**Automatic screw locking set: two screwdriving heads and a torque reaction arm**

**Who needs it**
- A supplier to machine builders, who fit the heads to their own robots and the arm to a bench for hand work and repairs.
- Volume: 150 sets a year.

**The two heads**
- Blow-fed vacuum heads for ISO 7045 M3 x 10 screws (5.6 mm head).
- Head A serves wells 10 mm wide and 50 mm deep; head B, 8 mm wide and 90 mm deep.
- Spindle: 0.8 N m rated, 2.4 N m peak, 1,000 rpm.
- Each reports whether a screw is held and how deep it is driven.
- Raised, with its own cables: at most 700 mm tall, 220 wide, 190 deep.
- At most 8 kg each.
- The host's stop circuit cuts motor supply and air. No slide may then fall.
- Bits and seals are changed with hand tools, without realigning the head.

**The arm**
- Carries a 3 kg upright tool, balanced, and takes 20 N m of reaction.
- Tool radius 400 to 630 mm, lift 300 mm, every direction round the base, without winding up its cable.
- Reports the tool's position.

**What it must fit**
- Host face: M5 holes in two columns, rows 100 mm apart, and two 5 mm dowels. Columns are 50 mm apart for A, 54 mm for B.
- A's host has valves and offers five air lines. B's host offers one air supply.
- Air 5 bar; 48 V for motors, 24 V for sensors; M12 plugs.
- Screw hose 8 x 6 mm; bits with ISO 1173 E 6.3 shank.
- Bench: four M6 on an 82 mm circle. Tool holder: one M6 screw.
- Dry indoor factory.

**The maker**
- A small-batch precision machining shop. No moulds or casting dies; assembly by hand.

---

**What the wells ask of the tube**

The wells settle the slimmest part first. A screw head of 5.6 mm needs a pocket, and I make it 5.8 mm. In the 8 mm well I allow a 7 mm tube, which leaves 0.6 mm of wall round the pocket and 0.5 mm of air outside. Head A has more room and gets an 8 mm tube with 1.1 mm of wall. Both tubes are 420 stainless, hardened and ground, because they slide in polymer bushes and wedge the jaws open.

The screw arrives through a fixed branch at 30 degrees. A swinging feed tube would give a straighter path, but adds a moving piece at the crowded end. Instead the way widens at each joint, from 6 mm in the hose to 6.5 and 6.8, so there is no step to catch a screw. Two sprung jaws hold it in a V-shaped funnel with a 3.2 mm throat.

With the tube down, its tip stands 61 mm below the jaw tips on A and 111 mm on B. The jaws dip at most 1.6 mm as they open. On B the bush has 0.03 mm of radial play, about 41 mm from the middle of the tube's clamp. The tip is 219 mm from there, so the play grows to 0.03 x 219 / 41 = 0.16 mm, inside the 0.5 mm gap. The nose floats 0.3 mm each way and is centred on the lowered tube before it is tightened.

**Three heights from air**

The tube must stop over the screw, then at the well, and the bit must go on alone. A servo axis would do it, but the hosts already have air and the heights are fixed, so end stops suffice.

On A I put two cylinders in series: 30 mm for the pick-up, 100 mm for the feed. The feed cylinder stands on the lower rod and pulls it upward, so the lower cylinder must be the stronger. At 5 bar a 16 mm bore with a 6 mm rod pulls 86 N; a 20 mm bore with a 10 mm rod pulls 118 N. The vacuum block lands on a stop bolt, and the driver travels its last 30 mm against a spring. No third cylinder is needed, and everything runs on one 20 mm rail.

B travels 150 mm. A's round cylinder is 56 mm longer than its stroke. The same type here would be 206 mm long, plus 150 mm of rod and a 54 mm joint: at least 410 mm beside a 399 mm base plate. A rodless cylinder is 294 mm over its threaded ends. Its 157 N acts 84 mm to one side of the stop bolt that ends the feed, a moment of 13.2 N m. Two 12 mm rails with blocks 128.5 mm apart take that as 103 N at each level. A small stopper cylinder puts its rod under the slide for the pick-up. B's bit has its own slide and 16 mm cylinder, so that a regulator can set its thrust apart from the feed. I start at 2.5 bar, about 50 N with the slide's weight left out.

A gets a drilled junction block for its host's five lines. B carries a valve terminal.

The hosts' cables need M12, so the terminal has an M12 plug and not the smaller M8. A's sensor hub has no room for one among the hoses. Its lead runs in a groove 5 mm deep behind the base plate to an M12 plug on the top bracket. The contacts there are the opposite of the encoder plug's, so that the two cannot be swapped.

**One driver for both**

Both heads share one driver, which doubles its batch to 300 a year. A 100 W motor at 16,000 rpm gives 0.06 N m; through 16:1 that is 0.95 N m at 1,000 rpm. The gearbox must therefore reach 84% efficiency to deliver 0.8. Motor, gearbox and spindle stand in line. An offset drive would be shorter, but wider just where the cylinders stand.

In torsion the weakest section above the bit's tip is its 4 mm neck: 16 x 2,400 / (π x 4³) = 191 MPa at peak, which tool steel bears. The spindle is 42CrMo4 in two 688 bearings. The case is a 6063 profile 32 mm square, bored 28.4 for the 28 mm motor. An extrusion die is simple enough for this volume, and milling that bore 163 mm deep is not attractive.

The motor's angle sensor runs on 5 V, which the hosts do not offer. Its board, also used in the arm, therefore carries a step-down converter from 24 V. At 60 mA this gives 0.3 W and, at 80% efficiency, loses 0.3 / 0.8 − 0.3 = 0.075 W. Its parts are 2 mm high and take a strip of 6 x 12 mm beside the magnet, on the side away from the motor's leads, where the gap is at least 3.4 mm.

**An arm that pushes back**

With an upright tool and free joints, the reaction ends up as a side force at the bit. An elbow arm reaching 630 mm has links of about 315 mm, so the force is at least 20 / 0.315 = 63 N everywhere. A straight sliding arm gives 50 N at 400 mm and 32 N at 630 mm. I choose the sliding arm. Its position also reads simply, as one angle, one radius and one height.

One round rod would turn in its bushings, so there are two of 12 mm, 50 mm apart. Each takes 10 N m of the reaction, or 59 MPa. The tool's axis may lie 26 mm in front of the end block, so at full reach it is 400 mm beyond the housing. Under its 30 N the rods sag 1.5 mm as plain cantilevers.

A counterweight would double the moving mass. A spring balancer carries the lift instead. I estimate 3.7 kg of arm and 3 kg of tool, 6.7 kg in all, against its range of 3.5 to 7 kg. An 8 mm rod beside the column makes balancer and lift turn together, so the rope stays plumb.

A fixed swivel stop 10 mm long and a 4 mm pin, on a 17.5 mm radius, would lose about 46 degrees. I let the stop, a standard key, slide in a curved slot. The arm then turns 180 degrees each way and still cannot wind up its cable.

**Making and building it**

Without moulds, plates and blocks are milled from 6061, which also keeps the heads light. Steel stays where there is wear or a thin section. Sheet brackets and covers are laser-cut. The arm's column and rods are bought as chromed, ground shafting. Locating dowels of 4 mm are pressed into one piece and slip into a 4.03 mm hole in the other, so a removed piece returns to its place.

The driver is built first, on its own. Rails go onto the base plate, then the vacuum group, carriage and nose, and last the driver with its bit. Its two cables arch over to M12 plugs on the base plate. The arm is built upward from its foot.

For a new bit, the driver comes off by four screws on A and two on B, and a 26 mm spigot centres it again. The bit's O-ring lies under a screwed gland. The tube's O-ring sits on top of its sleeve, which slides down out of the block once the clamp's two screws are out, and returns to the same reamed seat.

**Check against the brief**

- Wells: met, with 61 and 111 mm of tube below the jaws for 50 and 90. On B only 0.5 − 0.16 = 0.34 mm is left for the host's position error.
- Torque and speed: to be tested. The rated point hangs on the gearbox's 84%.
- Reports: met. A vacuum switch senses the screw; the depth sensor covers the last 29 mm on A and 19 mm on B, for a 10 mm screw.
- Size: met. A is about 555 x 172 x 164 mm and B 620 x 187 x 146, cables included.
- Mass: about 5 and 6.5 kg by estimate, to be weighed.
- No falling slide: missed on A, to be tested on B. B has pilot check valves. They trap air, so they have hand vents for service, and the slide must be propped before these are opened. A is safe only if its host's valves have check valves too, so it must get its own, with vents, at the lifting port of each of its two cylinders. Their place and their pilot hoses are still to be worked out, as the feed cylinder's throttle passes the junction block with only 8 mm to spare.
- Service: met, but the long bits leave upward and need 272 mm of headroom on A and 342 mm on B.
- Arm travel: met if the holder puts the tool's axis at most 26 mm in front of the end block. The block's face runs from radius 373 to 714 mm, with 340 mm of lift, in every direction.
- Reaction of 20 N m: missed against the swivel stop, elsewhere to be tested. The rods bear it, but the end block's clamps and the holder's single M6 screw need a trial. The side force above is left to screw and hand.
- Balance: to be tested, with only 0.3 kg in hand.
- Tool position: met for reach, by a 350 mm potentiometer over 342 mm of travel, and for direction, by an angle sensor. Height is open: the 600 mm draw-wire encoder covers the lift, but does not see the column's droop.
- Interfaces: met except for the places of the host's dowels, with M5 columns 50 and 54 mm apart in rows of 100, four M6 holes on 82 mm in the arm's foot, an M6 thread for the tool holder, M12 plugs on both heads and the arm, and the angle sensors on 24 V. Their reading beside the converter's coil is to be tested. The brief does not place the host's two dowels, so the buyer must confirm where they go.
- Dry indoor factory: met. Most steel is stainless, plated, painted or blackened; bare springs and rails need only a film of oil.

Weak spots remain. The 20 mm column bends: at the top of the lift, the tool's 18.9 N m over 526 mm tilts it 0.0062 rad, so the tool drops 3.9 mm at 630 mm, and the arm's own weight adds to that. A 25 mm column would cut the 3.9 mm to 1.6 mm but enlarge every bearing and housing on it. A hand guides the bit, but before the column's size is settled the full droop must be worked out and the buyer asked how true the reported height has to be. At the top of the lift, forcing the swivel stop beyond an estimated 3 N m, or 5 N at 630 mm, would bend the thin rod for good. The tool's reaction can reach 20 N m there, and a rod for that would be 8 x ∛(20 / 3) = 15 mm thick, with no wall left between it and the balancer. So a slip ring for the cable's 17 cores must replace the stop; its fit in the 77 mm of free column above the lower link is to be checked. A has no regulator of its own, so its screw gets 86 − 23.5 = 62.5 N plus the carriage's weight unless the host lowers the pressure. And B's 0.6 mm tube tip will not forgive a collision.

The model that follows does not yet have A's check valves or the arm's slip ring. Head A and the arm will not be released until these are made and tested, nor head B until its own check valves are tested.

design.py (build123d, millimetres) builds the pieces and their assembly, and ends with product, the parts list, where each made piece names the folder of its shop programs. Part 1 of 5:

FILE: design.py
"""Automatic screw locking set: two blow-fed vacuum screwdriving heads, A and B, and a torque reaction arm.

A head is dimensioned from its spindle axis, with heights from the jaw tips; the arm from its column, with heights from the bench.
"""
import itertools
import math

from build123d import *


# ---------------------------------------------------------------- shop standards
UP, DOWN, LEFT, RIGHT, FRONT, BACK = (0, 0, 1), (0, 0, -1), (-1, 0, 0), (1, 0, 0), (0, -1, 0), (0, 1, 0)
PITCH = {2: 0.4, 2.5: 0.45, 3: 0.5, 4: 0.7, 5: 0.8, 6: 1, 8: 1.25}
FINE_PITCH = 1
CLEARANCE = {2: 2.4, 2.5: 2.9, 3: 3.4, 4: 4.5, 5: 5.5, 6: 6.6, 8: 9}
COUNTERBORE = {2: 4.2, 2.5: 5.1, 3: 6.2, 4: 7.8, 5: 9.2, 6: 11, 8: 14}
CAP_HEAD = {2: (3.8, 1.5), 2.5: (4.5, 2), 3: (5.5, 2.5), 4: (7, 3), 5: (8.5, 4), 6: (10, 5), 8: (13, 6)}  # ISO 4762: head, key
SINK = {size: size + 0.5 for size in PITCH}
DEEP_SINK = 5  # where a stock screw length asks for it
BOLT_HEAD = 4
LEAD_IN = 0.4
EDGE_BREAK = 0.25  # cut by the programs, but not drawn
SLIP = 0.03  # comes off a spigot or shaft that is pushed in by hand
PRESS = 0.04
JOURNAL = 0.005  # k5
DOWEL, DOWEL_SLIP = 4, 4.03  # a dowel is pressed into one piece and slips into the other, reamed with a stock oversize reamer
DOWEL_POSITION = 0.03  # the two holes of a pair are drilled and reamed in one set-up
GLUE = 0.02  # play of a glued seat
CIRCLIP = {15: (15.7, 1, 1.5), 21: (22, 1, 1.5), 32: (33.7, 1.2, 2.6)}  # DIN 472, by bore: groove, thickness, land
END_PLAY = 0.1
SHEET = 1.5
BEND_R = 2.5

# ---------------------------------------------------------------- where the three units stand
HEAD_A_AT = (-338, -42, 550)
HEAD_B_AT = (0, 0, 430)
ARM_AT, ARM_TURN = (940, 350, 0), -13

# ---------------------------------------------------------------- driver, from the underside of its flange
CASE, CASE_R, CASE_BORE, CASE_Z, CASE_L = 32, 3, 28.4, 10, 163
CASE_SCREW, CASE_SINK = 12.4, 3
CAP_T = 2
FLANGE_W, FLANGE_T, FLANGE_SCREW_X, FLANGE_SCREW_Y = 74, 5, 25, 8
PILOT, PILOT_RECESS, PILOT_SCREW, PILOT_SINK = 26, 1, 7.4, 2.2
DRIVER_NOSE_L, CHUCK_ROOM = 38, 18
SPINDLE_BEARING = (8, 16, 5)  # 688
SPINDLE_BEARING_Z = (-27, -4)
TANG, TANG_Z = 5, (3, 11)
GEAR_RATIO, MOTOR_D, MOTOR_Z, MOTOR_TOP = 16, 28, 52, 142
MAGNET_Z, BOARD_Z = 144, 149
BOARD_D, BOARD_T, BOARD_SCREW_Y, BOARD_HOLE = 26, 1.6, 10, 2.2
POD_W, POD_OUT, POD_Z, POD_KNEE, POD_TOP = 20, 20, 30, 57, 79
POD_SCREW_Y, POD_SCREW_Z, POD_SINK, POD_SOCKET_X = 6.5, 61, 3, 27
POD_ROOM, POD_ROOM_W, POD_ROOM_Z = 14, 8, (52, 74)  # takes the motor's plug
WIRE_SLOT_Z = (65, 148)
WIRE_COVER_W, WIRE_COVER_L, WIRE_COVER_T, WIRE_COVER_SCREWS = 19, 71, 2, (5, 66)

# ---------------------------------------------------------------- sprung quick-change chuck, in the driver's heights
BIT_HEX, BIT_GROOVE, BIT_WAIST, BIT_GROOVE_R, BIT_D = 6.35, 9.5, 4.75, 2.4, 5  # ISO 1173 shank E 6.3
CHUCK_Z, CHUCK_SLEEVE_D, CHUCK_SLEEVE_L = -51, 13, 17.5
CHUCK_D, CHUCK_RELIEF, CHUCK_LIFT, CHUCK_RING_UP, CHUCK_RING_WIRE = 10, 11.5, 4, 1.5, 0.8
SOCKET_HEX, BIT_SOCKET, BIT_FLOAT = 6.45, 18, 4
CHUCK_TOP, BIT_END = CHUCK_Z + CHUCK_SLEEVE_L + CHUCK_LIFT, CHUCK_Z + BIT_SOCKET - BIT_FLOAT
CHUCK_BALL, CHUCK_BALL_Y, CHUCK_BALL_Z, BALL_PLAY = 2.5, 3.75, BIT_END - BIT_GROOVE + 0.5, 0.05  # bears on the groove's upper flank
CHUCK_SPRING = dict(wire=0.5, outer=11.2, active_coils=3, free_length=18, fitted_length=9.5)  # 1.5 to 2.2 N
CUSHION_SPRING = dict(wire=1, outer=5, active_coils=23, free_length=36, fitted_length=34)  # 14 to 42 N, 0.11 J
CUSHION_BORE = 5.3

# ---------------------------------------------------------------- nose, tooled for ISO 7045 M3 x 10
NOSE_W, NOSE_T, NOSE_Z, NOSE_KNEE, NOSE_TOP = 29, 18, 11, 18, 54
NOSE_BORE, NOSE_DOWEL = 8.4, (7, 6)
FEED_ANGLE, FEED_Z, FEED_L = 30, 18, 75
FEED_BORE, FEED_BRANCH = 6.5, 6.8  # the screw's way widens at each joint: hose 6, pipe, nose body
FEED_PIN_X, FEED_PIN_Z = 5.1, FEED_Z + NOSE_T / 2 / math.tan(math.radians(FEED_ANGLE))
HOSE_THREAD, HOSE_PITCH, HOSE_GRIP = 9, 1.25, 12  # its crests bite into a standard 8 x 6 polyamide hose
JAW_PIN_X, JAW_PIN_Z, JAW_PIN = 10, 24, 2
JAW_SLOT, JAW_SLOT_X, JAW_TOP, JAW_TAIL, JAW_SWING = 6.4, 6.5, 10.5, 39, 12
JAW_MOUTH, JAW_THROAT, JAW_VALLEY, JAW_SLOPE = 9.2, 3.2, 1, 30  # across the flats of the closed pair
JAW_SPRING_X, JAW_SPRING_Z = 5, 35
JAW_SPRING = dict(wire=0.5, outer=4.2, active_coils=7.5, free_length=10.8, fitted_length=8)  # 4.7 to 7.9 N, 420 to 705 MPa
JAW_SPRING_POCKET = 4.5
NOSE_PLATE_T, NOSE_TONGUE, GUIDE_SEAT = 10, 11, 13
GUIDE_HEAD, GUIDE_PILOT, GUIDE_THREAD, NOSE_THREAD_L, NOSE_FLOAT = 8, 12, (14, 20), 11.5, 0.6
GUIDE_BUSH_WALL, GUIDE_BUSH_L = 1, 10
NOSE_SCREW_X, NOSE_DOWEL_X = (-21, 0, 21), 12.5
RIB_T, RIB_L, RIB_H, RIB_SCREW = 9, 22, 22, (17.5, 16)
DECK = NOSE_TOP + NOSE_PLATE_T
STOP_Z, ABSORBER_Z, ABSORBER_STROKE, ABSORBER_REACH = 94, 80, 6, 18
TUBE_TIP_Z = 39
TUBE_BORE, HEAD_POCKET, HEAD_POCKET_L, TUBE_RELIEF_L = 5, 5.8, 2.5, 22

# ---------------------------------------------------------------- vacuum block, from its underside
VAC_W, VAC_H, CLAMP_H, CLAMP_GAP = 28, 42, 16, 0.5
CLAMP_SCREW_X, CLAMP_SCREW_Z, PORT_Z = 9, 9, 28
SLEEVE_D, SLEEVE_L, SLEEVE_SOCKET, SLEEVE_SEAT, SLEEVE_SPIGOT = 11, 20.8, 18, 22, 7.4
BUSH_D, BUSH_L, BUSH_THREAD, BUSH_BORE, BUSH_SLOT = 10, 7, 4, 5.5, (1.5, 1.2)
SEAL_D, SEAL_H, CHAMBER_D = 7.6, 2, 6

# ---------------------------------------------------------------- common to both heads
BASE_T, BASE_Z, RAIL_SEAT = 12, 53, 1
HOST_HOLE_Z = (48, 148, 248)  # host face: six M5, and two holes reamed H7 for ISO 2338 dowels
HOST_DOWEL, HOST_DOWEL_Z = 5, (198, 98)
B_HOST_TOP = 348  # on B the slide hides the third row, so the upper screws go here, reached by its notches
SHELF_T = 12
SENSOR, SENSOR_L, SENSOR_OUT, SENSOR_DROP, PROBE_STROKE = 18, 56, 13.5, 26, 30
SENSOR_BLOCK_L, SENSOR_BLOCK_H, SENSOR_BLOCK_SCREW, SENSOR_SCREW = 25, 24, 6.5, 3.7
SWITCH, SWITCH_T, SWITCH_SCREW, BRACKET_H, BRACKET_T, BRACKET_SCREW = 30, 25, 10, 38, 2.5, 10
COUPLING_L, ROD_THREAD = 54, 8
LEAD_WAY = 4
HUB_T, HUB_L, HUB_EAR, HUB_SCREW, HUB_PLUG_Z, HUB_PORTS = 12, 58, 3, 32.5, -24, (-16, -8, 0, 8, 16, 24)
PLUG_FOOT, PLUG_OUTLET = 3, (13, 26)
BARREL_D, BAND_T = 17, 0.6
SLOT_SWITCH_D, SLOT_SWITCH_L, BAND_SWITCH_W, BAND_SWITCH_OUT = 4, 22, 6, 15
BAND_ANGLE, BAND_SWITCH_L, HOLDER_L, HOLDER_SLOT = 45, 28, 36, 13.3

# ---------------------------------------------------------------- head A
A_PICKUP, A_FEED, A_TUBE_TRAVEL = 30, 100, 30
A_BASE_W, A_BASE_L, A_BASE_Y, A_HOST_X = 65, 374, 73, 25
A_RAIL = dict(width=20, height=15.5, length=350, first=20, pitch=60, screw=5, sink=8.5)  # EGR20
A_RAIL_Z, A_FACE_Y, A_BLOCK_SCREW = 67, 46, 16
A_BLOCK_W, A_LIP = 42, 2  # a lip on each slide lies against its ball block's reference edge
A_VAC_Z, A_VAC_FLANGE, A_VAC_FLANGE_Y, A_VAC_SCREW_Y, A_TUBE = 194, 45, 35, 40.5, 8
A_SHELF_Z, A_SHELF_W = 310, 62
A_CARRIAGE_Z, A_CARRIAGE_W, A_CARRIAGE_H, A_CARRIAGE_T = A_SHELF_Z + SHELF_T, 60, 61, 15
A_BLOCK_UP, A_SHELF_SCREW_X, A_SHELF_DOWEL_X = 37, 25, 13
A_STRIKER_X, A_STRIKER_UP, A_STRIKER = -48.5, 30.5, (13, 22, 11)
A_ROD_Y, A_ROD_D, A_ROD_COLLAR, A_ROD_RECESS = 38.5, 7, 10, 2
A_WASHER_Z, A_WASHER_T, A_SPRING_POCKET = A_SHELF_Z + 5, 1, 12.5
A_ROD_Z = A_VAC_Z + VAC_H - A_ROD_RECESS
A_ROD_STOP = A_SHELF_Z - A_TUBE_TRAVEL - A_ROD_Z
A_SPRING = dict(wire=1, outer=11.5, active_coils=24, free_length=96, fitted_length=62)  # 12.5 to 23.5 N, 380 to 715 MPa
A_CYLINDER, A_CYLINDER_SCREW, A_PICKUP_TOP = (50, 45), 12, 96
A_STOP, A_ABSORBER, A_RIB_X = (-17, 39), (-4, 42), 17
A_TOP_T, A_TOP_SCREW_X, A_CUSHION = 10, (-13, 0, 13), 4
A_SENSOR_Z, A_SWITCH, A_BRACKET_X, A_BAND_Z = 185, (95, 51, 389), 27, (346, 451)
A_PICKUP_SWITCHES = ((15.3, 5, 3), (15.3, -5, 33))  # pick-up and home
A_LEAD_Z, A_HUB_Z, A_JUNCTION_Z = 166, 287, 325
JUNCTION_W, JUNCTION_H, JUNCTION_SCREW_Z, JUNCTION_SINK = 38, 76, (28, 38), 30
PORT_FIRST, PORT_PITCH, PORT_BORE, FITTING_L = 5.5, 9, 3, 14
A_PLUG_PLATE_T, A_PLUG_SCREW_X, A_PLUGS = 6, (22.5, 29), ((52, 92), (68, 92))
A_HUB_PLUG, A_HUB_LEAD_Z = (-25, 79), 232  # the sensor hub's M12 plug, and its lead's way behind the base plate
A_BIT_L, A_BIT_HEX_L, A_BIT_NECK = 235, 14, 62  # ends 19 beyond the tube, or 15 with the cushion pushed in

# ---------------------------------------------------------------- head B
B_BASE_W, B_BASE_L, B_BASE_Y, B_HOST_X = 70, 399, 80, 27
B_RAIL = dict(width=12, height=8, length=374, first=10, pitch=25, screw=3, sink=4.5)  # MGNR12
B_RAIL_X, B_RAIL_Z, B_BLOCK_Z, B_BLOCK_SCREW = 14.5, 78, (305, 433.5), (10, 7.5)
B_SLIDE_W, B_SLIDE_L, B_SLIDE_T, B_SLIDE_Y, B_SLIDE_Z = 64, 279, 12, 56, 250
B_WIDE_RAIL = dict(width=24, height=8.5, length=150, first=15, pitch=40, screw=4, sink=4.5)  # MGWR12
B_WIDE_RAIL_UP, B_WIDE_SCREW, B_FACE_Y = 74, 14, 42
B_VAC_FLANGE_Y, B_VAC_SCREW_X, B_VAC_SCREW_Z, B_TUBE = 35, 26.5, (8, 34), 7
B_SHELF_Z, B_ADAPTER_T, B_ADAPTER_D, B_ADAPTER_PIN = 366, 9, 34, (26, -10)
B_CARRIAGE_Z, B_CARRIAGE_W, B_CARRIAGE_H, B_CARRIAGE_T = B_SHELF_Z + SHELF_T, 66, 50, 12
B_CARRIAGE_Y = B_FACE_Y - B_CARRIAGE_T / 2
B_BLOCK_UP, B_SHELF_SCREW_X, B_SHELF_DOWEL_X = 19, 21, 7
B_STRIKER_UP, B_STRIKER_T, B_STRIKER_X = 6.5, 11, -52
B_ROD_PLATE_T, B_ROD_PLATE_SCREW_X = 6, 22
B_CYLINDER_Y, B_BRACKET_UP, B_BRACKET_H, B_BRACKET_T, B_BRACKET_SCREW_X = 40, 268, 14, 8, 19
B_PICKUP, B_FEED, B_BIT_TRAVEL = 30, 150, 24
B_NOTCH_UP, B_BRACKET_PITCH = (117, 235), 8
CLIP_EYE = (9, -3)
B_STOP, B_ABSORBER, B_BIT_STOP, B_RIB_X = (-19, 44), (0, 46), (0, 37), 0
B_TOP_T, B_TOP_SCREW_X = 12, 14
B_RODLESS, B_SLIDER_UP = (65, 44), 104
RODLESS_L, RODLESS_CAP, RODLESS_NOSE, RODLESS_PITCH, CARRIER, CARRIER_L = 254, 18, 20, 1.5, 36, 66  # M20 x 1.5 noses
B_LUG_X, B_LUG_Y, B_LUG_H, B_LUG_FLOAT = (38, 50), (30, 79), 82, 0.5
B_LUG_REBATE = (4, 8)  # depth and width; it clears the guard's bend
B_LEG_Z, B_LEG_H, B_LUG_SCREW_X, B_LUG_SCREW_Z, B_LUG_DOWEL_Z = -11, 38, 26.5, 6, 15
B_LUG_BUTTON, BUTTON_H = (44, 74), B_SLIDE_Z - B_FEED - STOP_Z
PAD_D, PAD_T = 10, 4  # of the drive lug's buffer
B_VALVE_PLATE_Z, B_MOUNT_T, B_MOUNT_SCREW_X = 427, 10, (47, 73)
B_RODLESS_TOP = B_SLIDE_Z + B_SLIDER_UP + CARRIER_L / 2 + RODLESS_CAP
B_FOOT_Z, B_FOOT_END = (B_RODLESS_TOP - RODLESS_L - B_MOUNT_T, B_RODLESS_TOP), 84
SWITCH_RAIL_W, SWITCH_RAIL_T, SWITCH_RAIL_SLOT, SWITCH_RAIL_SCREW = 16, 6.5, 4.8, 7
STOPPER, STOPPER_L, STOPPER_ROD, STOPPER_OUT, STOPPER_FLAT, STOPPER_STROKE, STOPPER_SCREW = 28, 42, 10, 20, 3, 10, 10
B_STOPPER = (71, 77, B_SLIDE_Z + B_SLIDER_UP - B_LUG_H / 2 - BUTTON_H - B_PICKUP - STOPPER_FLAT)
B_STOPPER_EAR, B_STOPPER_SCREW_X, B_EAR_H = B_STOPPER[2] - STOPPER / 2, (56.5, 66.5), 13
B_VALVE_X, B_VALVE_SCREWS, MANIFOLD_T = (53, 65.5, 75.5, 85.5), ((60.5, 75), (89.5, 75)), 11
B_INPUT_X, B_INPUT_Y = (46, 81, 90), (52, 60, 68)  # sensor sockets in the terminal's back and right side
B_PLUGS = ((15, 74), (0, 74))
GUARD_Z, GUARD_H, GUARD_Y, GUARD_END, GUARD_R = 128, 298, 23, 90, 14
GUARD_SLOT, GUARD_SLOT_X, GUARD_SLOT_Z, GUARD_SLOT_PITCH = (38, 3), 68, 148, (12.5, 48)
GUARD_SCREW_Z = (36, 242, 262)
GUARD_REST_Y = GUARD_Y + SHEET + 0.5
B_SENSOR_Z, B_SWITCH, B_BAND_Z = 163, (-57, 68, 429), 548
B_BIT_HOME_Z = 572  # the middle of the raised bit piston's magnet
B_LEAD_Z = 182
B_BIT_HEX_L, B_BIT_GROOVE = 32, 23
B_BIT_L, B_BIT_NECK = 305, 71  # ends 18 beyond the tube, or 14 with the cushion pushed in

# ---------------------------------------------------------------- arm
FOOT_D, FOOT_T, BOSS_D, BOSS_H, FOOT_PCD, BOSS_SCREW_Z = 100, 8, 44, 51, 82, (43, 34)  # bench face: four M6 on PCD 82
COLUMN_D, COLUMN_Z, COLUMN_TOP = 20, 14, 893
THIN_ROD_D, THIN_ROD_X, THIN_ROD_L = 8, -35, 866
LINK_Z, LINK_T, LINK_R, LINK_END_R, LINK_SCREW, SLIT = 54, 16, 18, 10, (-25, -6), 1.5
LINK_FLANGE_T = 2  # of the link's bush; the link hangs on the thin rod, and this flange stays clear of the base
SWIVEL, SWIVEL_STOP_R, SWIVEL_STOP_UP, DOG_ANGLE = 180, 17.5, 2.2, 30
DOG, DOG_L, DOG_SWING, DOG_SLOT = 5, 10, 22.8, (5.6, 60.4)  # DIN 6885 key; its slot's width and angle
COLLAR_D, COLLAR_T, COLLAR_RIM, COLLAR_Z, COLLAR_SCREW = 36, 10, 0.5, (147, 741), (-13.5, -7.5)
LIFT_Z, LIFT_H, LIFT_X, LIFT_W = 418, 160, (-47, 20), 38
COLUMN_BUSHING, THIN_BUSHING, REACH_BUSHING = (20, 32, 42), (8, 15, 24), (12, 21, 30)
LIFT_FLOOR, LIFT_HOLE = 13, 27  # under the lower bushing, which is pushed out through the hole
BEAM_Z, BEAM_H, BEAM_T, BEAM_END = LIFT_Z + LIFT_H / 2, 74, 10, -339
BEAM_Y, BEAM_SCREW_X, BEAM_PITCH = -LIFT_W / 2 - BEAM_T, 14, 28
HOUSING_L, HOUSING_T, HOUSING_SCREW = 104, 28, (36, 7)
HOUSING_X, REACH_Y = BEAM_END + HOUSING_L / 2, BEAM_Y - HOUSING_T / 2
REACH_ROD_D, REACH_ROD_L, REACH_ROD_X, REACH_ROD_Z = 12, 500, -445, 25
END_BLOCK, END_BLOCK_H, END_SCREW, END_PIN_Y, BUFFER_L = 22, 82, (6, 35.5), -5.5, 10
SCALE_UP, SCALE_X, SCALE_POST_X, SCALE_SCREW = 64, (-312, 82), (-283, 13), 17
HEAD_Z, HEAD_H, HEAD_X, HEAD_R = 751, 144, (-81, 19), 12
FORK_W, FORK_L, FORK_H, FORK_SINK = 26, 34, 52, 3
HEAD_SCREW_Z = 100  # locks the thin rod
HEAD_BEARING = (20, 32, 7)  # 6804
RING_T, RING_SPIGOT, TOP_CAP_H, TOP_CAP_BORE, TOP_CAP_ROOM, TOP_CAP_SCREW_Z = 3, 2, 62, 28, 13, 9
TOP_CAP_SOCKET_Z = 30
BALANCER, BALANCER_D, BALANCER_Y, BALANCER_BOLTS = (-106, 68), 126, (-26, 18), ((-72, 132), (-62, 125))
ROPE, ROPE_EYE_Z, ROPE_EYE_L, BALL_Z, BALL_D = (-50, 12), 568, 19, 659, 26
ROPE_SLOT = 3
WIRE_X, WIRE_TAB_T, WIRE_TAB_SCREW = 35, 3, (15.5, 14.5)
HANGER_T, HANGER_SCREW_Z, HANGER_SCREW_Y = 3, (-42, -22), 9
ARM_HUB, ARM_HUB_PORTS, ARM_PLUG_R, ARM_PLUG_ANGLE = (-18, 97), (-8, 8, 24), 31, 45
EYE_OUT, HEAD_EYE_X, HEAD_EYE_Z, LIFT_EYE, LINK_EYE = 10, (ARM_HUB[0], 4), 13, (14, 122), 14
LEAD_LOOP_Z = 340  # where the reach sensor's hanging lead turns round

# ---------------------------------------------------------------- N7: what comes off the bored seat of each ball bearing
GRIP = {SPINDLE_BEARING: 0.01, HEAD_BEARING: 0.02}


# ================================================================ features
def pm(size, middle=0):
    return (middle - size, middle + size)


def grid(*axes):
    """Every point of the given x, y and z values."""
    return list(itertools.product(*(a if isinstance(a, (tuple, list)) else (a,) for a in axes)))


def polar(r, angle, z):
    return (r * math.cos(math.radians(angle)), r * math.sin(math.radians(angle)), z)


def plan(z):
    return Plane.XY.offset(z)


def front(y):
    """Sketch in x and z; it extrudes toward the front."""
    return Plane.XZ.offset(-y)


def side(x):
    """Sketch in y and z; it extrudes to the right."""
    return Plane.YZ.offset(x)


def aimed(point, way):
    return Plane(origin=point, z_dir=way).location


def outline(*corners, mode=Mode.ADD):
    """Adds a closed outline of corners (x, y) or (x, y, radius) to the open sketch."""
    face = Face(Wire.make_polygon([corner[:2] for corner in corners]))
    for x, y, *radius in corners:
        if radius:
            face = face.fillet_2d(radius[0], [face.vertices().sort_by_distance((x, y, 0))[0]])
    add(face, mode=mode)


def block(xs, ys, zs, mode=Mode.ADD):
    with Locations((min(xs), min(ys), min(zs))):
        Box(*(max(span) - min(span) for span in (xs, ys, zs)), align=Align.MIN, mode=mode)


def boss(points, way, d, length, mode=Mode.ADD):
    with Locations(*(aimed(point, way) for point in points)):
        Cylinder(d / 2, length, align=(Align.CENTER, Align.CENTER, Align.MIN), mode=mode)


def hexagon(across, z, height, mode=Mode.ADD):
    with BuildSketch(plan(z), mode=Mode.PRIVATE) as sketch:
        RegularPolygon(across / 2, 6, major_radius=False)
    extrude(sketch.sketch, amount=height, mode=mode)


hole_table = []  # as on a drawing: kind, place, direction, diameter, depth and pitch of each hole


def drilled(points, way, d, depth, kind="drill", pitch=None):
    boss(points, way, d, depth, Mode.SUBTRACT)
    hole_table.extend((kind, point, way, d, depth, pitch) for point in points)


def lead_in(points, way, d):
    with Locations(*(aimed(point, way) for point in points)):
        Cone(d / 2 + LEAD_IN, d / 2, LEAD_IN, align=(Align.CENTER, Align.CENTER, Align.MIN), mode=Mode.SUBTRACT)
    hole_table.extend(("lead-in", point, way, d, LEAD_IN, None) for point in points)


def seat(points, way, d, depth):
    """A reamed or bored hole with its lead-in."""
    drilled(points, way, d, depth, "seat")
    lead_in(points, way, d)


def bearing_seat(points, way, bearing, deeper=0):
    _, outside, width = bearing
    seat(points, way, outside - GRIP[bearing], width + deeper)


def clip_depth(bushing):
    """From the mouth of a bushing's bore to the inner side of its circlip's groove."""
    _, thick, land = CIRCLIP[bushing[1]]
    return land + thick + END_PLAY


def clip_groove(points, way, bushing):
    groove, thick, land = CIRCLIP[bushing[1]]
    boss([Vector(point) + Vector(way) * land for point in points], way, groove, thick + END_PLAY, Mode.SUBTRACT)


def tapped(points, way, size, depth, through=False, pitch=None):
    """A thread at its major diameter; a blind one is drilled three pitches deeper."""
    pitch = pitch or PITCH[size]
    drilled(points, way, size, depth, "tap through" if through else "tap", pitch)
    if not through:
        drilled(points, way, round(size - pitch, 2), depth + 3 * pitch, "core")


def counterbored(points, way, size, depth, sink=None):
    drilled(points, way, CLEARANCE[size], depth)
    drilled(points, way, COUNTERBORE[size], sink or SINK[size])


def ring(bore, outside, length, edge=0):
    with BuildPart() as part:
        with BuildSketch():
            Circle(outside / 2)
            Circle(bore / 2, mode=Mode.SUBTRACT)
        extrude(amount=length)
        if edge:
            chamfer(part.edges().filter_by(GeomType.CIRCLE).group_by(SortBy.RADIUS)[-1], edge)
    return part.part


def shaft(d, length):
    """Ground shaft with a lead-in at both ends, along z from 0."""
    with BuildPart(mode=Mode.PRIVATE) as part:
        boss([(0, 0, 0)], UP, d, length)
        chamfer(part.edges().filter_by(GeomType.CIRCLE), 0.5)
    return part.part


def rail_holes(rail, start=0):
    return [start + z for z in range(rail["first"], rail["length"] - 5, rail["pitch"])]


# ================================================================ driver
def make_driver_case():
    """Extruded square tube; a slot in one wall leads the motor wires down to the pod."""
    with BuildPart() as part:
        with BuildSketch():
            RectangleRounded(CASE, CASE, CASE_R)
            Circle(CASE_BORE / 2, mode=Mode.SUBTRACT)
        extrude(amount=CASE_L)
        with BuildSketch(side(CASE / 2)):
            with Locations((0, sum(WIRE_SLOT_Z) / 2 - CASE_Z)):
                SlotOverall(WIRE_SLOT_Z[1] - WIRE_SLOT_Z[0], 6, rotation=90)
        extrude(amount=-4, mode=Mode.SUBTRACT)
        tapped(grid(pm(CASE_SCREW), pm(CASE_SCREW), 0), UP, 3, 7)
        tapped(grid(pm(CASE_SCREW), pm(CASE_SCREW), CASE_L), DOWN, 2.5, 7)
        heights = [POD_SCREW_Z - CASE_Z] + [POD_TOP + z - CASE_Z for z in WIRE_COVER_SCREWS]
        tapped(grid(CASE / 2, pm(POD_SCREW_Y), heights), LEFT, 2, 5, through=True)
    return part.part


def make_driver_flange():
    with BuildPart() as part:
        with BuildSketch() as sketch:
            Rectangle(FLANGE_W, CASE)
            chamfer(sketch.vertices(), 3)
        extrude(amount=FLANGE_T)
        seat([(0, 0, 0)], UP, PILOT, PILOT_RECESS)
        drilled([(0, 0, 0)], UP, 14, FLANGE_T)
        tapped(grid(pm(FLANGE_SCREW_X), pm(FLANGE_SCREW_Y), 0), UP, 4, FLANGE_T, through=True)
        counterbored(grid(pm(CASE_SCREW), pm(CASE_SCREW), 0), UP, 3, FLANGE_T, sink=CASE_SINK)
        counterbored(grid(pm(PILOT_SCREW), pm(PILOT_SCREW), FLANGE_T), DOWN, 2, FLANGE_T, sink=PILOT_SINK)
    return part.part


def make_driver_nose():
    r, (low, high) = (PILOT - SLIP) / 2, SPINDLE_BEARING_Z
    with BuildPart() as part:
        with BuildSketch(Plane.XZ):
            outline((0, PILOT_RECESS), (r - 0.3, PILOT_RECESS), (r, PILOT_RECESS - 0.3), (r, -SHELF_T),
                    (10.5, -DRIVER_NOSE_L), (0, -DRIVER_NOSE_L))
        revolve(axis=Axis.Z)
        drilled([(0, 0, low)], UP, 13.5, high - low)
        bearing_seat([(0, 0, PILOT_RECESS)], DOWN, SPINDLE_BEARING)
        drilled([(0, 0, -DRIVER_NOSE_L)], UP, CHUCK_ROOM, DRIVER_NOSE_L + low)
        bearing_seat([(0, 0, low)], UP, SPINDLE_BEARING)
        tapped(grid(pm(PILOT_SCREW), pm(PILOT_SCREW), PILOT_RECESS), DOWN, 2, 5)
    return part.part


def make_spindle():
    """Bit chuck, two journals, a clip groove and the tang that the gearbox drives.

    The bit floats in the hexagon against the cushion spring; its locking ball rides with it in a slot.
    """
    r, chuck, low, top = (SPINDLE_BEARING[0] + JOURNAL) / 2, CHUCK_D / 2, SPINDLE_BEARING_Z[0], TANG_Z[1]
    rim, slot = CHUCK_SLEEVE_D / 2, CHUCK_BALL / 2 + BALL_PLAY
    with BuildPart() as part:
        with BuildSketch(Plane.XZ):
            outline((0, CHUCK_Z), (chuck - 0.5, CHUCK_Z), (chuck, CHUCK_Z + 0.5), (chuck, CHUCK_TOP), (rim, CHUCK_TOP), (rim, low - 1),
                    (4.8, low - 1), (4.8, low), (r, low), (r, PILOT_RECESS), (3, PILOT_RECESS), (3, PILOT_RECESS + 0.75),
                    (r, PILOT_RECESS + 0.75), (r, top - 0.5), (r - 0.5, top), (0, top))
            with Locations((chuck, CHUCK_Z + CHUCK_RING_UP)):
                Rectangle(CHUCK_RING_WIRE, CHUCK_RING_WIRE + END_PLAY, align=(Align.CENTER, Align.MIN), mode=Mode.SUBTRACT)
        revolve(axis=Axis.Z)
        for hand in (-1, 1):
            block((hand * TANG / 2, hand * chuck), pm(chuck), TANG_Z, Mode.SUBTRACT)
        hexagon(SOCKET_HEX, CHUCK_Z, BIT_SOCKET, Mode.SUBTRACT)
        drilled([(0, 0, BIT_END)], UP, CUSHION_BORE, CUSHION_SPRING["fitted_length"])
        with BuildSketch(front(CHUCK_BALL_Y)):
            with Locations((0, CHUCK_BALL_Z + BIT_FLOAT / 2)):
                SlotCenterToCenter(BIT_FLOAT, 2 * slot, rotation=90)
            split(bisect_by=Plane.YZ)
        revolve(axis=Axis((0, CHUCK_BALL_Y, 0), UP), mode=Mode.SUBTRACT)
        with BuildSketch(front(CHUCK_BALL_Y)):
            with Locations((0, CHUCK_BALL_Z + BIT_FLOAT / 2)):
                SlotCenterToCenter(BIT_FLOAT, 2 * slot, rotation=90)
        extrude(amount=-chuck, mode=Mode.SUBTRACT)
    return part.part


CHUCK_SPRING_Z = CHUCK_TOP - CHUCK_SPRING["fitted_length"]


def make_chuck_sleeve():
    """Keeps the ball in the bit's groove; pushed up, it lets the ball out into its lower relief."""
    with BuildPart() as part:
        boss([(0, 0, 0)], UP, CHUCK_SLEEVE_D, CHUCK_SLEEVE_L)
        chamfer(part.edges().filter_by(GeomType.CIRCLE), 0.2)
        drilled([(0, 0, 0)], UP, CHUCK_D + 0.1, CHUCK_SLEEVE_L)
        drilled([(0, 0, 0)], UP, CHUCK_RELIEF, CHUCK_RING_UP + CHUCK_RING_WIRE)
        drilled([(0, 0, CHUCK_SLEEVE_L)], DOWN, CHUCK_RELIEF, CHUCK_Z + CHUCK_SLEEVE_L - CHUCK_SPRING_Z)
    return part.part


def make_chuck_spring():
    return coil(**CHUCK_SPRING)


def make_cushion_spring():
    return coil(**CUSHION_SPRING)


def make_driver_cap():
    with BuildPart() as part:
        with BuildSketch():
            RectangleRounded(CASE, CASE, CASE_R)
            Circle(12.3 / 2, mode=Mode.SUBTRACT)  # M12 panel socket
            with GridLocations(2 * CASE_SCREW, 2 * CASE_SCREW, 2, 2):
                Circle(CLEARANCE[2.5] / 2, mode=Mode.SUBTRACT)
        extrude(amount=CAP_T)
    return part.part


def make_driver_pod():
    inner, outer = CASE / 2, CASE / 2 + POD_OUT
    with BuildPart() as part:
        with BuildSketch(front(POD_W / 2)):
            outline((inner, POD_Z), (inner + 1.5, POD_Z), (outer, POD_KNEE, 4), (outer, POD_TOP, 2), (inner, POD_TOP))
        extrude(amount=POD_W)
        with BuildSketch(side(inner)):
            with Locations((0, sum(POD_ROOM_Z) / 2)):
                RectangleRounded(POD_ROOM_W, POD_ROOM_Z[1] - POD_ROOM_Z[0], 3)
        extrude(amount=POD_ROOM, mode=Mode.SUBTRACT)
        tapped([(POD_SOCKET_X, 0, POD_TOP)], DOWN, 12, 7, pitch=FINE_PITCH)
        counterbored(grid(outer, pm(POD_SCREW_Y), POD_SCREW_Z), LEFT, 2, POD_OUT, sink=POD_SINK)
    return part.part


def make_wire_cover():
    with BuildPart() as part:
        with BuildSketch(side(0)):
            RectangleRounded(WIRE_COVER_W, WIRE_COVER_L, 2, align=(Align.CENTER, Align.MIN))
            with Locations(*grid(pm(POD_SCREW_Y), WIRE_COVER_SCREWS)):
                Circle(CLEARANCE[2] / 2, mode=Mode.SUBTRACT)
        extrude(amount=WIRE_COVER_T)
    return part.part


def make_encoder_board():
    """Magnetic angle sensor with its converter from 24 V to 5 V, in each driver and in the arm's top cap"""
    with BuildPart() as part:
        with BuildSketch():
            Circle(BOARD_D / 2)
            with Locations(*grid(0, pm(BOARD_SCREW_Y))):
                Circle(BOARD_HOLE / 2, mode=Mode.SUBTRACT)
        extrude(amount=BOARD_T)
    return part.part


# ================================================================ nose
FEED_WAY = (0, -math.sin(math.radians(FEED_ANGLE)), math.cos(math.radians(FEED_ANGLE)))
FEED_PLACE = Pos(0, 0, FEED_Z) * Rot(FEED_ANGLE, 0, 0)
FEED_PINS = grid(pm(FEED_PIN_X), -NOSE_T / 2, FEED_PIN_Z)


def make_nose_body():
    half = NOSE_W / 2
    with BuildPart() as part:
        with BuildSketch(front(NOSE_T / 2)):
            outline((2 - half, NOSE_Z), (half - 2, NOSE_Z), (half, NOSE_KNEE), (half, NOSE_TOP), (-half, NOSE_TOP), (-half, NOSE_KNEE))
        extrude(amount=NOSE_T)
        with BuildSketch() as section:
            Rectangle(NOSE_W, NOSE_T)
            chamfer(section.vertices(), 1.5)
        extrude(amount=NOSE_TOP, mode=Mode.INTERSECT)
        for hand in (-1, 1):
            with BuildSketch(side(hand * JAW_SLOT_X)):
                SlotCenterToCenter(2 * JAW_TAIL, JAW_SLOT, rotation=90)
            extrude(amount=hand * half, mode=Mode.SUBTRACT)
            drilled([(hand * JAW_SPRING_X, 0, JAW_SPRING_Z)], (hand, 0, 0), JAW_SPRING_POCKET, 3)
        drilled([(0, 0, NOSE_TOP)], DOWN, NOSE_BORE, NOSE_TOP - NOSE_Z, "ream")
        tapped([(0, 0, NOSE_TOP)], DOWN, 12, NOSE_THREAD_L, pitch=FINE_PITCH)
        seat([(0, 0, NOSE_TOP)], DOWN, GUIDE_SEAT, GUIDE_PILOT - NOSE_PLATE_T + 0.5)
        drilled([(*NOSE_DOWEL, NOSE_TOP)], DOWN, JAW_PIN, 5, "ream")
        drilled([(0, 0, FEED_Z)], FEED_WAY, FEED_BRANCH, FEED_L)
        drilled(FEED_PINS, BACK, JAW_PIN, 4, "ream")
        drilled(grid(pm(JAW_PIN_X), NOSE_T / 2, JAW_PIN_Z), FRONT, JAW_PIN, NOSE_T, "ream")
    return part.part


def make_feed_pipe():
    """Along z from where it aims at the spindle axis. Two pins hold its scarf on the nose body for brazing; the feed hose screws into its mouth."""
    bore, scarf = FEED_BORE / 2, Plane(FEED_PLACE.inverse() * front(-NOSE_T / 2).location)
    with BuildPart() as part:
        with BuildSketch(Plane.XZ):
            outline((bore, 8), (7, 8), (7, 36), (6.25, 37), (6.25, 50), (5.5, 51), (5.5, FEED_L), (bore, FEED_L))
        revolve(axis=Axis.Z)
        split(bisect_by=scarf)
        drilled([(0, 0, FEED_L)], DOWN, HOSE_THREAD - HOSE_PITCH, HOSE_GRIP + 2 * HOSE_PITCH)
        drilled([(0, 0, FEED_L)], DOWN, HOSE_THREAD, HOSE_GRIP, "tap", HOSE_PITCH)
        drilled([tuple(scarf.from_local_coords((x, z))) for x, _, z in FEED_PINS], tuple(scarf.z_dir), JAW_PIN + 0.05, 3.5)
    return part.part


def jaw_vee(across, z):
    """One jaw's 90 degree groove, drawn on past the split face; only its valley is round."""
    deep = across / math.sqrt(2)
    with BuildSketch(plan(z), mode=Mode.PRIVATE) as sketch:
        outline((-deep, -2 * deep), (deep, 0, JAW_VALLEY + (across - JAW_THROAT) / 2), (-deep, 2 * deep))
    return sketch.sketch


def make_jaw():
    """Half a square funnel on a lever: the spring pushes the tail out; the vacuum tube bears on the two flats and wedges the jaw open."""
    half, lever = NOSE_W / 2, JAW_SLOT - 0.3
    funnel = (JAW_MOUTH - JAW_THROAT) / 2 / math.tan(math.radians(JAW_SLOPE))
    with BuildPart() as part:
        with BuildSketch(front(NOSE_T / 2)):
            outline((0, 0), (9, 0, 2), (12.3, JAW_TOP), (0, JAW_TOP))
        extrude(amount=NOSE_T)
        with BuildSketch(front(lever / 2)):
            outline((7, JAW_TOP), (12.3, JAW_TOP), (half, NOSE_KNEE), (half, JAW_TAIL, 1), (9.6, JAW_TAIL), (7, JAW_PIN_Z))
        extrude(amount=lever)
        extrude(jaw_vee(JAW_THROAT, 0), amount=JAW_TOP, mode=Mode.SUBTRACT)
        extrude(jaw_vee(JAW_MOUTH, JAW_TOP), amount=-funnel, taper=JAW_SLOPE, mode=Mode.SUBTRACT)
        drilled([(JAW_PIN_X, NOSE_T / 2, JAW_PIN_Z), (8, NOSE_T / 2, 6.5)], FRONT, JAW_PIN + 0.15, NOSE_T)
        drilled([(JAW_SPRING_X + JAW_SPRING["fitted_length"], 0, JAW_SPRING_Z)], LEFT, JAW_SPRING_POCKET, 6)
    return part.part


def coil(wire, outer, fitted_length, **winding):
    return ring(outer - 2 * wire, outer, fitted_length)


def make_jaw_spring():
    return coil(**JAW_SPRING)


def guide_sleeve(tube):
    """Hollow screw with the vacuum tube's bush. It centres the nose body and draws it up against the nose plate."""
    r, (start, end) = (GUIDE_SEAT - SLIP) / 2, GUIDE_THREAD
    with BuildPart() as part:
        with BuildSketch(Plane.XZ):
            outline((0, GUIDE_HEAD), (7.5, GUIDE_HEAD), (8, GUIDE_HEAD - 0.5), (8, 0), (r, 0), (r, -GUIDE_PILOT), (5.3, -GUIDE_PILOT),
                    (5.3, -start), (6, -start), (6, 0.7 - end), (5.3, -end), (0, -end))
        revolve(axis=Axis.Z)
        drilled([(0, 0, GUIDE_HEAD)], DOWN, tube + 0.4, GUIDE_HEAD + end)
        seat([(0, 0, GUIDE_HEAD)], DOWN, tube + 2 * GUIDE_BUSH_WALL, GUIDE_BUSH_L)
        for hand in (-1, 1):
            block((hand * 7, hand * 9), pm(8), (3, GUIDE_HEAD), Mode.SUBTRACT)
    return part.part


def make_guide_sleeve_a():
    return guide_sleeve(A_TUBE)


def make_guide_sleeve_b():
    return guide_sleeve(B_TUBE)


def make_nose_rib():
    """Gusset between nose plate and base plate, from the corner in which it stands."""
    with BuildPart() as part:
        with BuildSketch(side(-RIB_T / 2)):
            outline((0, 0), (0, RIB_H), (-12, RIB_H, 3), (-RIB_L, 14, 3), (-RIB_L, 0))
        extrude(amount=RIB_T)
        tapped([(0, -RIB_SCREW[0], 0)], UP, 4, 8)
        tapped([(0, 0, RIB_SCREW[1])], FRONT, 4, 10)
    return part.part


def nose_plate_holes(base_y, stop, absorber, rib_x):
    """Sleeve and pin have room, so that the nose finds its place on the lowered tube before the sleeve is tightened."""
    counterbored([(rib_x, base_y - RIB_SCREW[0], 0)], UP, 4, NOSE_PLATE_T)
    drilled([(0, 0, NOSE_PLATE_T)], DOWN, GUIDE_SEAT + NOSE_FLOAT, NOSE_PLATE_T)
    drilled([(*NOSE_DOWEL, 0)], UP, JAW_PIN + NOSE_FLOAT, 5)
    tapped([(*stop, 0)], UP, 6, NOSE_PLATE_T, through=True)
    tapped([(*absorber, 0)], UP, 8, NOSE_PLATE_T, through=True, pitch=FINE_PITCH)
    tapped(grid(NOSE_SCREW_X, base_y, NOSE_PLATE_T / 2), FRONT, 4, 10)
    seat(grid(pm(NOSE_DOWEL_X), base_y, NOSE_PLATE_T / 2), FRONT, DOWEL_SLIP, 10)


# ================================================================ vacuum group
def vacuum_bores():
    """From below: the sleeve's seat, the chamber with its port, the bit's O-ring and its screwed bush"""
    half = VAC_W / 2
    block(pm(half), (-half, 0), (0, CLAMP_H), Mode.SUBTRACT)
    seat([(0, 0, 0)], UP, SLEEVE_D, SLEEVE_SEAT)
    drilled([(0, 0, 0)], UP, CHAMBER_D, VAC_H)
    drilled([(0, 0, VAC_H)], DOWN, SEAL_D, BUSH_L + SEAL_H)
    drilled([(0, 0, VAC_H)], DOWN, BUSH_D - FINE_PITCH, BUSH_L)
    drilled([(0, 0, VAC_H)], DOWN, BUSH_D, BUSH_THREAD + FINE_PITCH, "tap", FINE_PITCH)
    tapped([(0, -half, PORT_Z)], BACK, 5, 6)
    drilled([(0, -half, PORT_Z)], BACK, 4.2, half - 1)
    tapped(grid(pm(CLAMP_SCREW_X), 0, CLAMP_SCREW_Z), BACK, 4, 8)
    tapped(grid(pm(9), pm(9), VAC_H), DOWN, 3, 5)


def make_tube_clamp():
    half = VAC_W / 2
    with BuildPart() as part:
        with BuildSketch():
            outline((-half, -CLAMP_GAP), (-half, -half, 1), (half, -half, 1), (half, -CLAMP_GAP))
        extrude(amount=CLAMP_H - 0.2)
        drilled([(0, 0, 0)], UP, SLEEVE_D, CLAMP_H, "ream")
        counterbored(grid(pm(CLAMP_SCREW_X), -half, CLAMP_SCREW_Z), BACK, 4, half)
    return part.part


def tube_sleeve(tube):
    """Its spigot carries the O-ring and bottoms in the block at 20% squeeze"""
    r, spigot = (SLEEVE_D - SLIP) / 2, SLEEVE_SPIGOT / 2
    with BuildPart() as part:
        with BuildSketch(Plane.XZ):
            outline((0, 0), (r - 0.3, 0), (r, 0.3), (r, SLEEVE_L - 0.3), (r - 0.3, SLEEVE_L),
                    (spigot, SLEEVE_L), (spigot, SLEEVE_SEAT), (0, SLEEVE_SEAT))
        revolve(axis=Axis.Z)
        drilled([(0, 0, 0)], UP, HEAD_POCKET, SLEEVE_SEAT)
        seat([(0, 0, 0)], UP, tube + GLUE, SLEEVE_SOCKET)
    return part.part


def make_tube_sleeve_a():
    return tube_sleeve(A_TUBE)


def make_tube_sleeve_b():
    return tube_sleeve(B_TUBE)


def vacuum_tube(d, block_z, edge):
    """The screw's head is sucked onto the floor of the pocket in the tip; the relief at the top clears the bit's sealed shank."""
    length = block_z + SLEEVE_SOCKET - TUBE_TIP_Z
    with BuildPart() as part:
        boss([(0, 0, 0)], UP, d, length)
        chamfer(part.edges().filter_by(GeomType.CIRCLE), edge)
        Hole(TUBE_BORE / 2)
        drilled([(0, 0, 0)], UP, HEAD_POCKET, HEAD_POCKET_L)
        drilled([(0, 0, length)], DOWN, HEAD_POCKET, TUBE_RELIEF_L)
    return part.part


def make_vacuum_tube_a():
    return vacuum_tube(A_TUBE, A_VAC_Z, 0.4)


def make_vacuum_tube_b():
    return vacuum_tube(B_TUBE, B_SLIDE_Z, 0.2)


def make_bit_bush():
    """Screwed gland over the bit's O-ring, turned by its slot. It clears the bit, which only the O-ring touches."""
    r, pilot = BUSH_D / 2, (BUSH_D - 1.4 * FINE_PITCH) / 2
    with BuildPart() as part:
        with BuildSketch(Plane.XZ):
            outline((0, 0), (pilot - 0.2, 0), (pilot, 0.2), (pilot, BUSH_L - BUSH_THREAD), (r, BUSH_L - BUSH_THREAD + r - pilot), (r, BUSH_L), (0, BUSH_L))
        revolve(axis=Axis.Z)
        drilled([(0, 0, 0)], UP, BUSH_BORE, BUSH_L)
        block(pm(r), pm(BUSH_SLOT[0] / 2), (BUSH_L - BUSH_SLOT[1], BUSH_L), Mode.SUBTRACT)
    return part.part


def make_sensor_block():
    """From the middle of the face that lies on the base plate's left edge."""
    with BuildPart() as part:
        with BuildSketch(front(BASE_T / 2)):
            outline((0, -SENSOR_BLOCK_H / 2), (0, SENSOR_BLOCK_H / 2),
                    (-SENSOR_BLOCK_L, SENSOR_BLOCK_H / 2, 1), (-SENSOR_BLOCK_L, -SENSOR_BLOCK_H / 2, 1))
        extrude(amount=BASE_T)
        counterbored(grid(-SENSOR_BLOCK_L, 0, pm(SENSOR_BLOCK_SCREW)), RIGHT, 4, SENSOR_BLOCK_L)
        counterbored(grid(pm(SENSOR_SCREW, -SENSOR_OUT), BASE_T / 2, 0), FRONT, 3, BASE_T)
    return part.part


def host_dowels(host_x, y):
    return [(x, y, z) for x, z in zip(pm(host_x), HOST_DOWEL_Z)]


def base_holes(width, host_x, sensor_z, lead_z, rib_x):
    nose = NOSE_TOP + NOSE_PLATE_T / 2 - BASE_Z
    counterbored(grid(pm(host_x), 0, HOST_HOLE_Z), BACK, 5, BASE_T)
    seat(host_dowels(host_x, BASE_T), FRONT, HOST_DOWEL, BASE_T)
    counterbored(grid(NOSE_SCREW_X, BASE_T, nose), FRONT, 4, BASE_T)
    seat(grid(pm(NOSE_DOWEL_X), BASE_T, nose), FRONT, DOWEL, BASE_T)
    tapped(grid(-width / 2, BASE_T / 2, pm(SENSOR_BLOCK_SCREW, sensor_z - BASE_Z)), RIGHT, 4, 11)
    counterbored([(rib_x, BASE_T, DECK + RIB_SCREW[1] - BASE_Z)], FRONT, 4, BASE_T)
    block(pm(width / 2), (BASE_T - LEAD_WAY, BASE_T), pm(2.3, lead_z - BASE_Z), Mode.SUBTRACT)  # way of the sensor's lead


def switch_holes(x, y):
    drilled([(x, y, 0)], BACK, 14, BRACKET_T)
    drilled([(x + s, y, s) for s in pm(SWITCH_SCREW)], BACK, CLEARANCE[3], BRACKET_T)

# ================================================================ head A
def make_base_plate_a():
    """From the middle of the lower edge of its front face."""
    with BuildPart() as part:
        with BuildSketch(front(BASE_T)):
            Rectangle(A_BASE_W, A_BASE_L, align=(Align.CENTER, Align.MIN))
        extrude(amount=BASE_T)
        block(pm(A_RAIL["width"] / 2 + 0.05), (0, RAIL_SEAT), (0, A_BASE_L), Mode.SUBTRACT)
        tapped(grid(0, 0, rail_holes(A_RAIL, A_RAIL_Z - BASE_Z)), BACK, 5, BASE_T, through=True)
        base_holes(A_BASE_W, A_HOST_X, A_SENSOR_Z, A_LEAD_Z, A_RIB_X)
        tapped(grid(A_BASE_W / 2, BASE_T / 2, [A_JUNCTION_Z + z - BASE_Z for z in JUNCTION_SCREW_Z]), LEFT, 4, 10)
        tapped(grid(A_BASE_W / 2, BASE_T / 2, pm(HUB_SCREW, A_HUB_Z - BASE_Z)), LEFT, 3, 8)
        tapped(grid(A_PLUG_SCREW_X, BASE_T / 2, A_BASE_L), DOWN, 3, 8)
        tapped(grid(A_TOP_SCREW_X, BASE_T / 2, A_BASE_L), DOWN, 4, 8)
        tapped(grid(A_BRACKET_X, 0, pm(BRACKET_SCREW, A_SWITCH[2] - BASE_Z)), BACK, 3, BASE_T, through=True)
        tapped(grid(-A_BRACKET_X, 0, (305, 364)), BACK, 3, BASE_T, through=True)
        block(pm(A_BASE_W / 2), (BASE_T - 5, BASE_T), pm(2.5, A_HUB_LEAD_Z - BASE_Z), Mode.SUBTRACT)  # way of the sensor hub's lead
    return part.part


def make_nose_plate_a():
    t = NOSE_TONGUE
    with BuildPart() as part:
        with BuildSketch():
            outline((-27.5, A_BASE_Y), (-27.5, 26, 1), (-t, 26, 5), (-t, -t, 8), (t, -t, 8), (t, 26, 5),
                    (70, 26, 1), (70, 64, 1), (27.5, 64, 5), (27.5, A_BASE_Y))
        extrude(amount=NOSE_PLATE_T)
        nose_plate_holes(A_BASE_Y, A_STOP, A_ABSORBER, A_RIB_X)
        counterbored([(A_CYLINDER[0] + s, A_CYLINDER[1] + s, 0) for s in pm(A_CYLINDER_SCREW)], UP, 5, NOSE_PLATE_T)
    return part.part


def make_top_bracket():
    back = A_BASE_Y + BASE_T
    with BuildPart() as part:
        with BuildSketch():
            outline((-32, back, 1), (-32, 68, 2), (-12, 64, 6), (-12, 33, 6), (12, 33, 6), (12, 64, 6), (19, 68, 2), (19, back, 1))
        extrude(amount=A_TOP_T)
        tapped([(*A_HUB_PLUG, 0)], UP, 4, A_TOP_T, through=True)
        counterbored(grid(A_TOP_SCREW_X, back - BASE_T / 2, A_TOP_T), DOWN, 4, A_TOP_T)
        tapped([(*A_ABSORBER, 0)], UP, 8, A_TOP_T, through=True, pitch=FINE_PITCH)
    return part.part


def make_vacuum_block_a():
    half, flange, y = VAC_W / 2, A_VAC_FLANGE / 2, A_VAC_FLANGE_Y
    with BuildPart() as part:
        with BuildSketch():
            outline((-flange, A_FACE_Y), (-flange, y, 1), (-half, y, 6.5), (-half, -half, 1),
                    (half, -half, 1), (half, y, 6.5), (flange, y, 1), (flange, A_FACE_Y))
        extrude(amount=VAC_H)
        vacuum_bores()
        counterbored(grid(pm(A_BLOCK_SCREW), -half, VAC_H / 2), BACK, 5, half + A_FACE_Y, sink=half + A_VAC_SCREW_Y)
        block((A_BLOCK_W / 2, flange), (A_FACE_Y, A_FACE_Y + A_LIP), (0, VAC_H))
        drilled([(0, A_ROD_Y, VAC_H)], DOWN, 12, A_ROD_RECESS)
        tapped([(0, A_ROD_Y, VAC_H - A_ROD_RECESS)], DOWN, 6, 13)
        tapped(grid(pm(A_BLOCK_SCREW), A_VAC_SCREW_Y, VAC_H), DOWN, 3, 5)
    return part.part


def make_guide_rod():
    """Its collar stops the bit's travel; a washer on its top hangs the vacuum block from the shelf."""
    r, top, collar = A_ROD_D / 2, A_WASHER_Z - A_ROD_Z, A_ROD_STOP
    with BuildPart() as part:
        with BuildSketch(Plane.XZ):
            outline((0, -11), (2.3, -11), (3, -10.3), (3, -2), (2.3, -2), (2.3, 0), (r, 0), (r, collar - A_ROD_COLLAR), (6, collar - A_ROD_COLLAR),
                    (6, collar), (r, collar), (r, top - LEAD_IN), (r - LEAD_IN, top), (0, top))
        revolve(axis=Axis.Z)
        tapped([(0, 0, top)], DOWN, 4, 9)
    return part.part


def make_tube_spring():
    return coil(**A_SPRING)


def make_shelf_a():
    half = A_SHELF_W / 2
    with BuildPart() as part:
        with BuildSketch():
            outline((-half, A_FACE_Y), (-half, -30, 7), (half, -30, 7), (half, 31, 5), (62, 31, 1), (62, 58, 1),
                    (half, 58, 3), (half, A_FACE_Y, 5))
        extrude(amount=SHELF_T)
        seat([(0, 0, SHELF_T)], DOWN, PILOT, SHELF_T)
        counterbored(grid(pm(FLANGE_SCREW_X), pm(FLANGE_SCREW_Y), 0) + grid(pm(A_SHELF_SCREW_X), A_ROD_Y, 0), UP, 4, SHELF_T)
        seat(grid(pm(A_SHELF_DOWEL_X), A_ROD_Y, 0), UP, DOWEL, SHELF_T)
        drilled([(0, A_ROD_Y, 0)], UP, A_ROD_D + 0.3, SHELF_T)
        drilled([(0, A_ROD_Y, SHELF_T)], DOWN, A_SPRING_POCKET, A_CARRIAGE_Z - A_WASHER_Z)
        tapped([(*A_CYLINDER, 0)], UP, 10, SHELF_T, through=True, pitch=FINE_PITCH)
        tapped(grid(-half, (16, 30), SHELF_T / 2), RIGHT, 3, 6)
    return part.part


def make_carriage_a():
    half, face = A_CARRIAGE_W / 2, A_FACE_Y - A_CARRIAGE_T
    end, (low, high) = A_STRIKER_X - A_STRIKER[0] / 2, pm(A_STRIKER[2] / 2, A_STRIKER_UP)
    with BuildPart() as part:
        with BuildSketch(front(A_FACE_Y)):
            outline((-half, 0), (half, 0), (half, A_CARRIAGE_H, 1), (-half, A_CARRIAGE_H, 1),
                    (-half, high, 3.5), (end, high), (end, low), (-half, low, 3.5))
        extrude(amount=A_CARRIAGE_T)
        counterbored(grid(pm(A_BLOCK_SCREW), face, pm(A_BLOCK_SCREW, A_BLOCK_UP)), BACK, 5, A_CARRIAGE_T)
        counterbored([(A_STRIKER_X, face, A_STRIKER_UP)], BACK, 4, A_CARRIAGE_T)
        block((A_BLOCK_W / 2, half - 1), (A_FACE_Y, A_FACE_Y + A_LIP), (0, A_CARRIAGE_H))
        drilled([(0, A_ROD_Y, 0)], UP, A_SPRING_POCKET, A_WASHER_Z + A_WASHER_T + A_SPRING["fitted_length"] - A_CARRIAGE_Z)
        tapped(grid(pm(A_SHELF_SCREW_X), A_ROD_Y, 0), UP, 4, 10)
        seat(grid(pm(A_SHELF_DOWEL_X), A_ROD_Y, 0), UP, DOWEL_SLIP, 10)
    return part.part


def make_striker_a():
    width, length, height = A_STRIKER
    with BuildPart() as part:
        with BuildSketch(plan(-height / 2)):
            outline((-width / 2, 0), (width / 2, 0), (width / 2, length, 1), (-width / 2, length, 1))
        extrude(amount=height)
        tapped([(0, 0, 0)], BACK, 4, 11)
    return part.part


def make_switch_bracket_a():
    x, y, _ = A_SWITCH
    leg, big = x - 21, BEND_R + BRACKET_T
    with BuildPart() as part:
        with BuildSketch(plan(-BRACKET_H / 2)):
            outline((22, A_BASE_Y), (22, A_BASE_Y - BRACKET_T), (leg, A_BASE_Y - BRACKET_T, BEND_R), (leg, y, big), (x + 19, y),
                    (x + 19, y + BRACKET_T), (leg + BRACKET_T, y + BRACKET_T, BEND_R), (leg + BRACKET_T, A_BASE_Y, big))
        extrude(amount=BRACKET_H)
        switch_holes(x, y)
        drilled(grid(A_BRACKET_X, A_BASE_Y, pm(BRACKET_SCREW)), FRONT, CLEARANCE[3], BRACKET_T)
    return part.part


def junction_port(column, z):
    return (PORT_FIRST + column * PORT_PITCH, 0, z)


# Each air line: the columns of its ports toward the head, the end face that they are in, and the height of the host's port
JUNCTION_LINES = (((2,), 0, 2 * PORT_PITCH), ((3,), 0, PORT_PITCH),  # pick-up cylinder
                  ((2,), JUNCTION_H, JUNCTION_H - 2 * PORT_PITCH), ((3,), JUNCTION_H, JUNCTION_H - PORT_PITCH),  # feed cylinder
                  ((0, 1), JUNCTION_H, JUNCTION_H - 3 * PORT_PITCH))  # vacuum, to tube and switch


def make_junction_block():
    """Cross-drilled for M5 fittings: the host's five hoses plug into its right side, the head's into its ends"""
    with BuildPart() as part:
        with BuildSketch(front(BASE_T / 2)):
            outline((0, 0), (JUNCTION_W, 0, 1), (JUNCTION_W, JUNCTION_H, 1), (0, JUNCTION_H))
        extrude(amount=BASE_T)
        for columns, end, z in JUNCTION_LINES:
            ports, way = [junction_port(column, end) for column in columns], DOWN if end else UP
            tapped(ports, way, 5, 5.5)
            drilled(ports, way, PORT_BORE, abs(end - z) + 2)
            tapped([(JUNCTION_W, 0, z)], LEFT, 5, 5.5)
            drilled([(JUNCTION_W, 0, z)], LEFT, PORT_BORE, JUNCTION_W - ports[0][0])
        counterbored(grid(JUNCTION_W, 0, JUNCTION_SCREW_Z), LEFT, 4, JUNCTION_W, sink=JUNCTION_SINK)
    return part.part
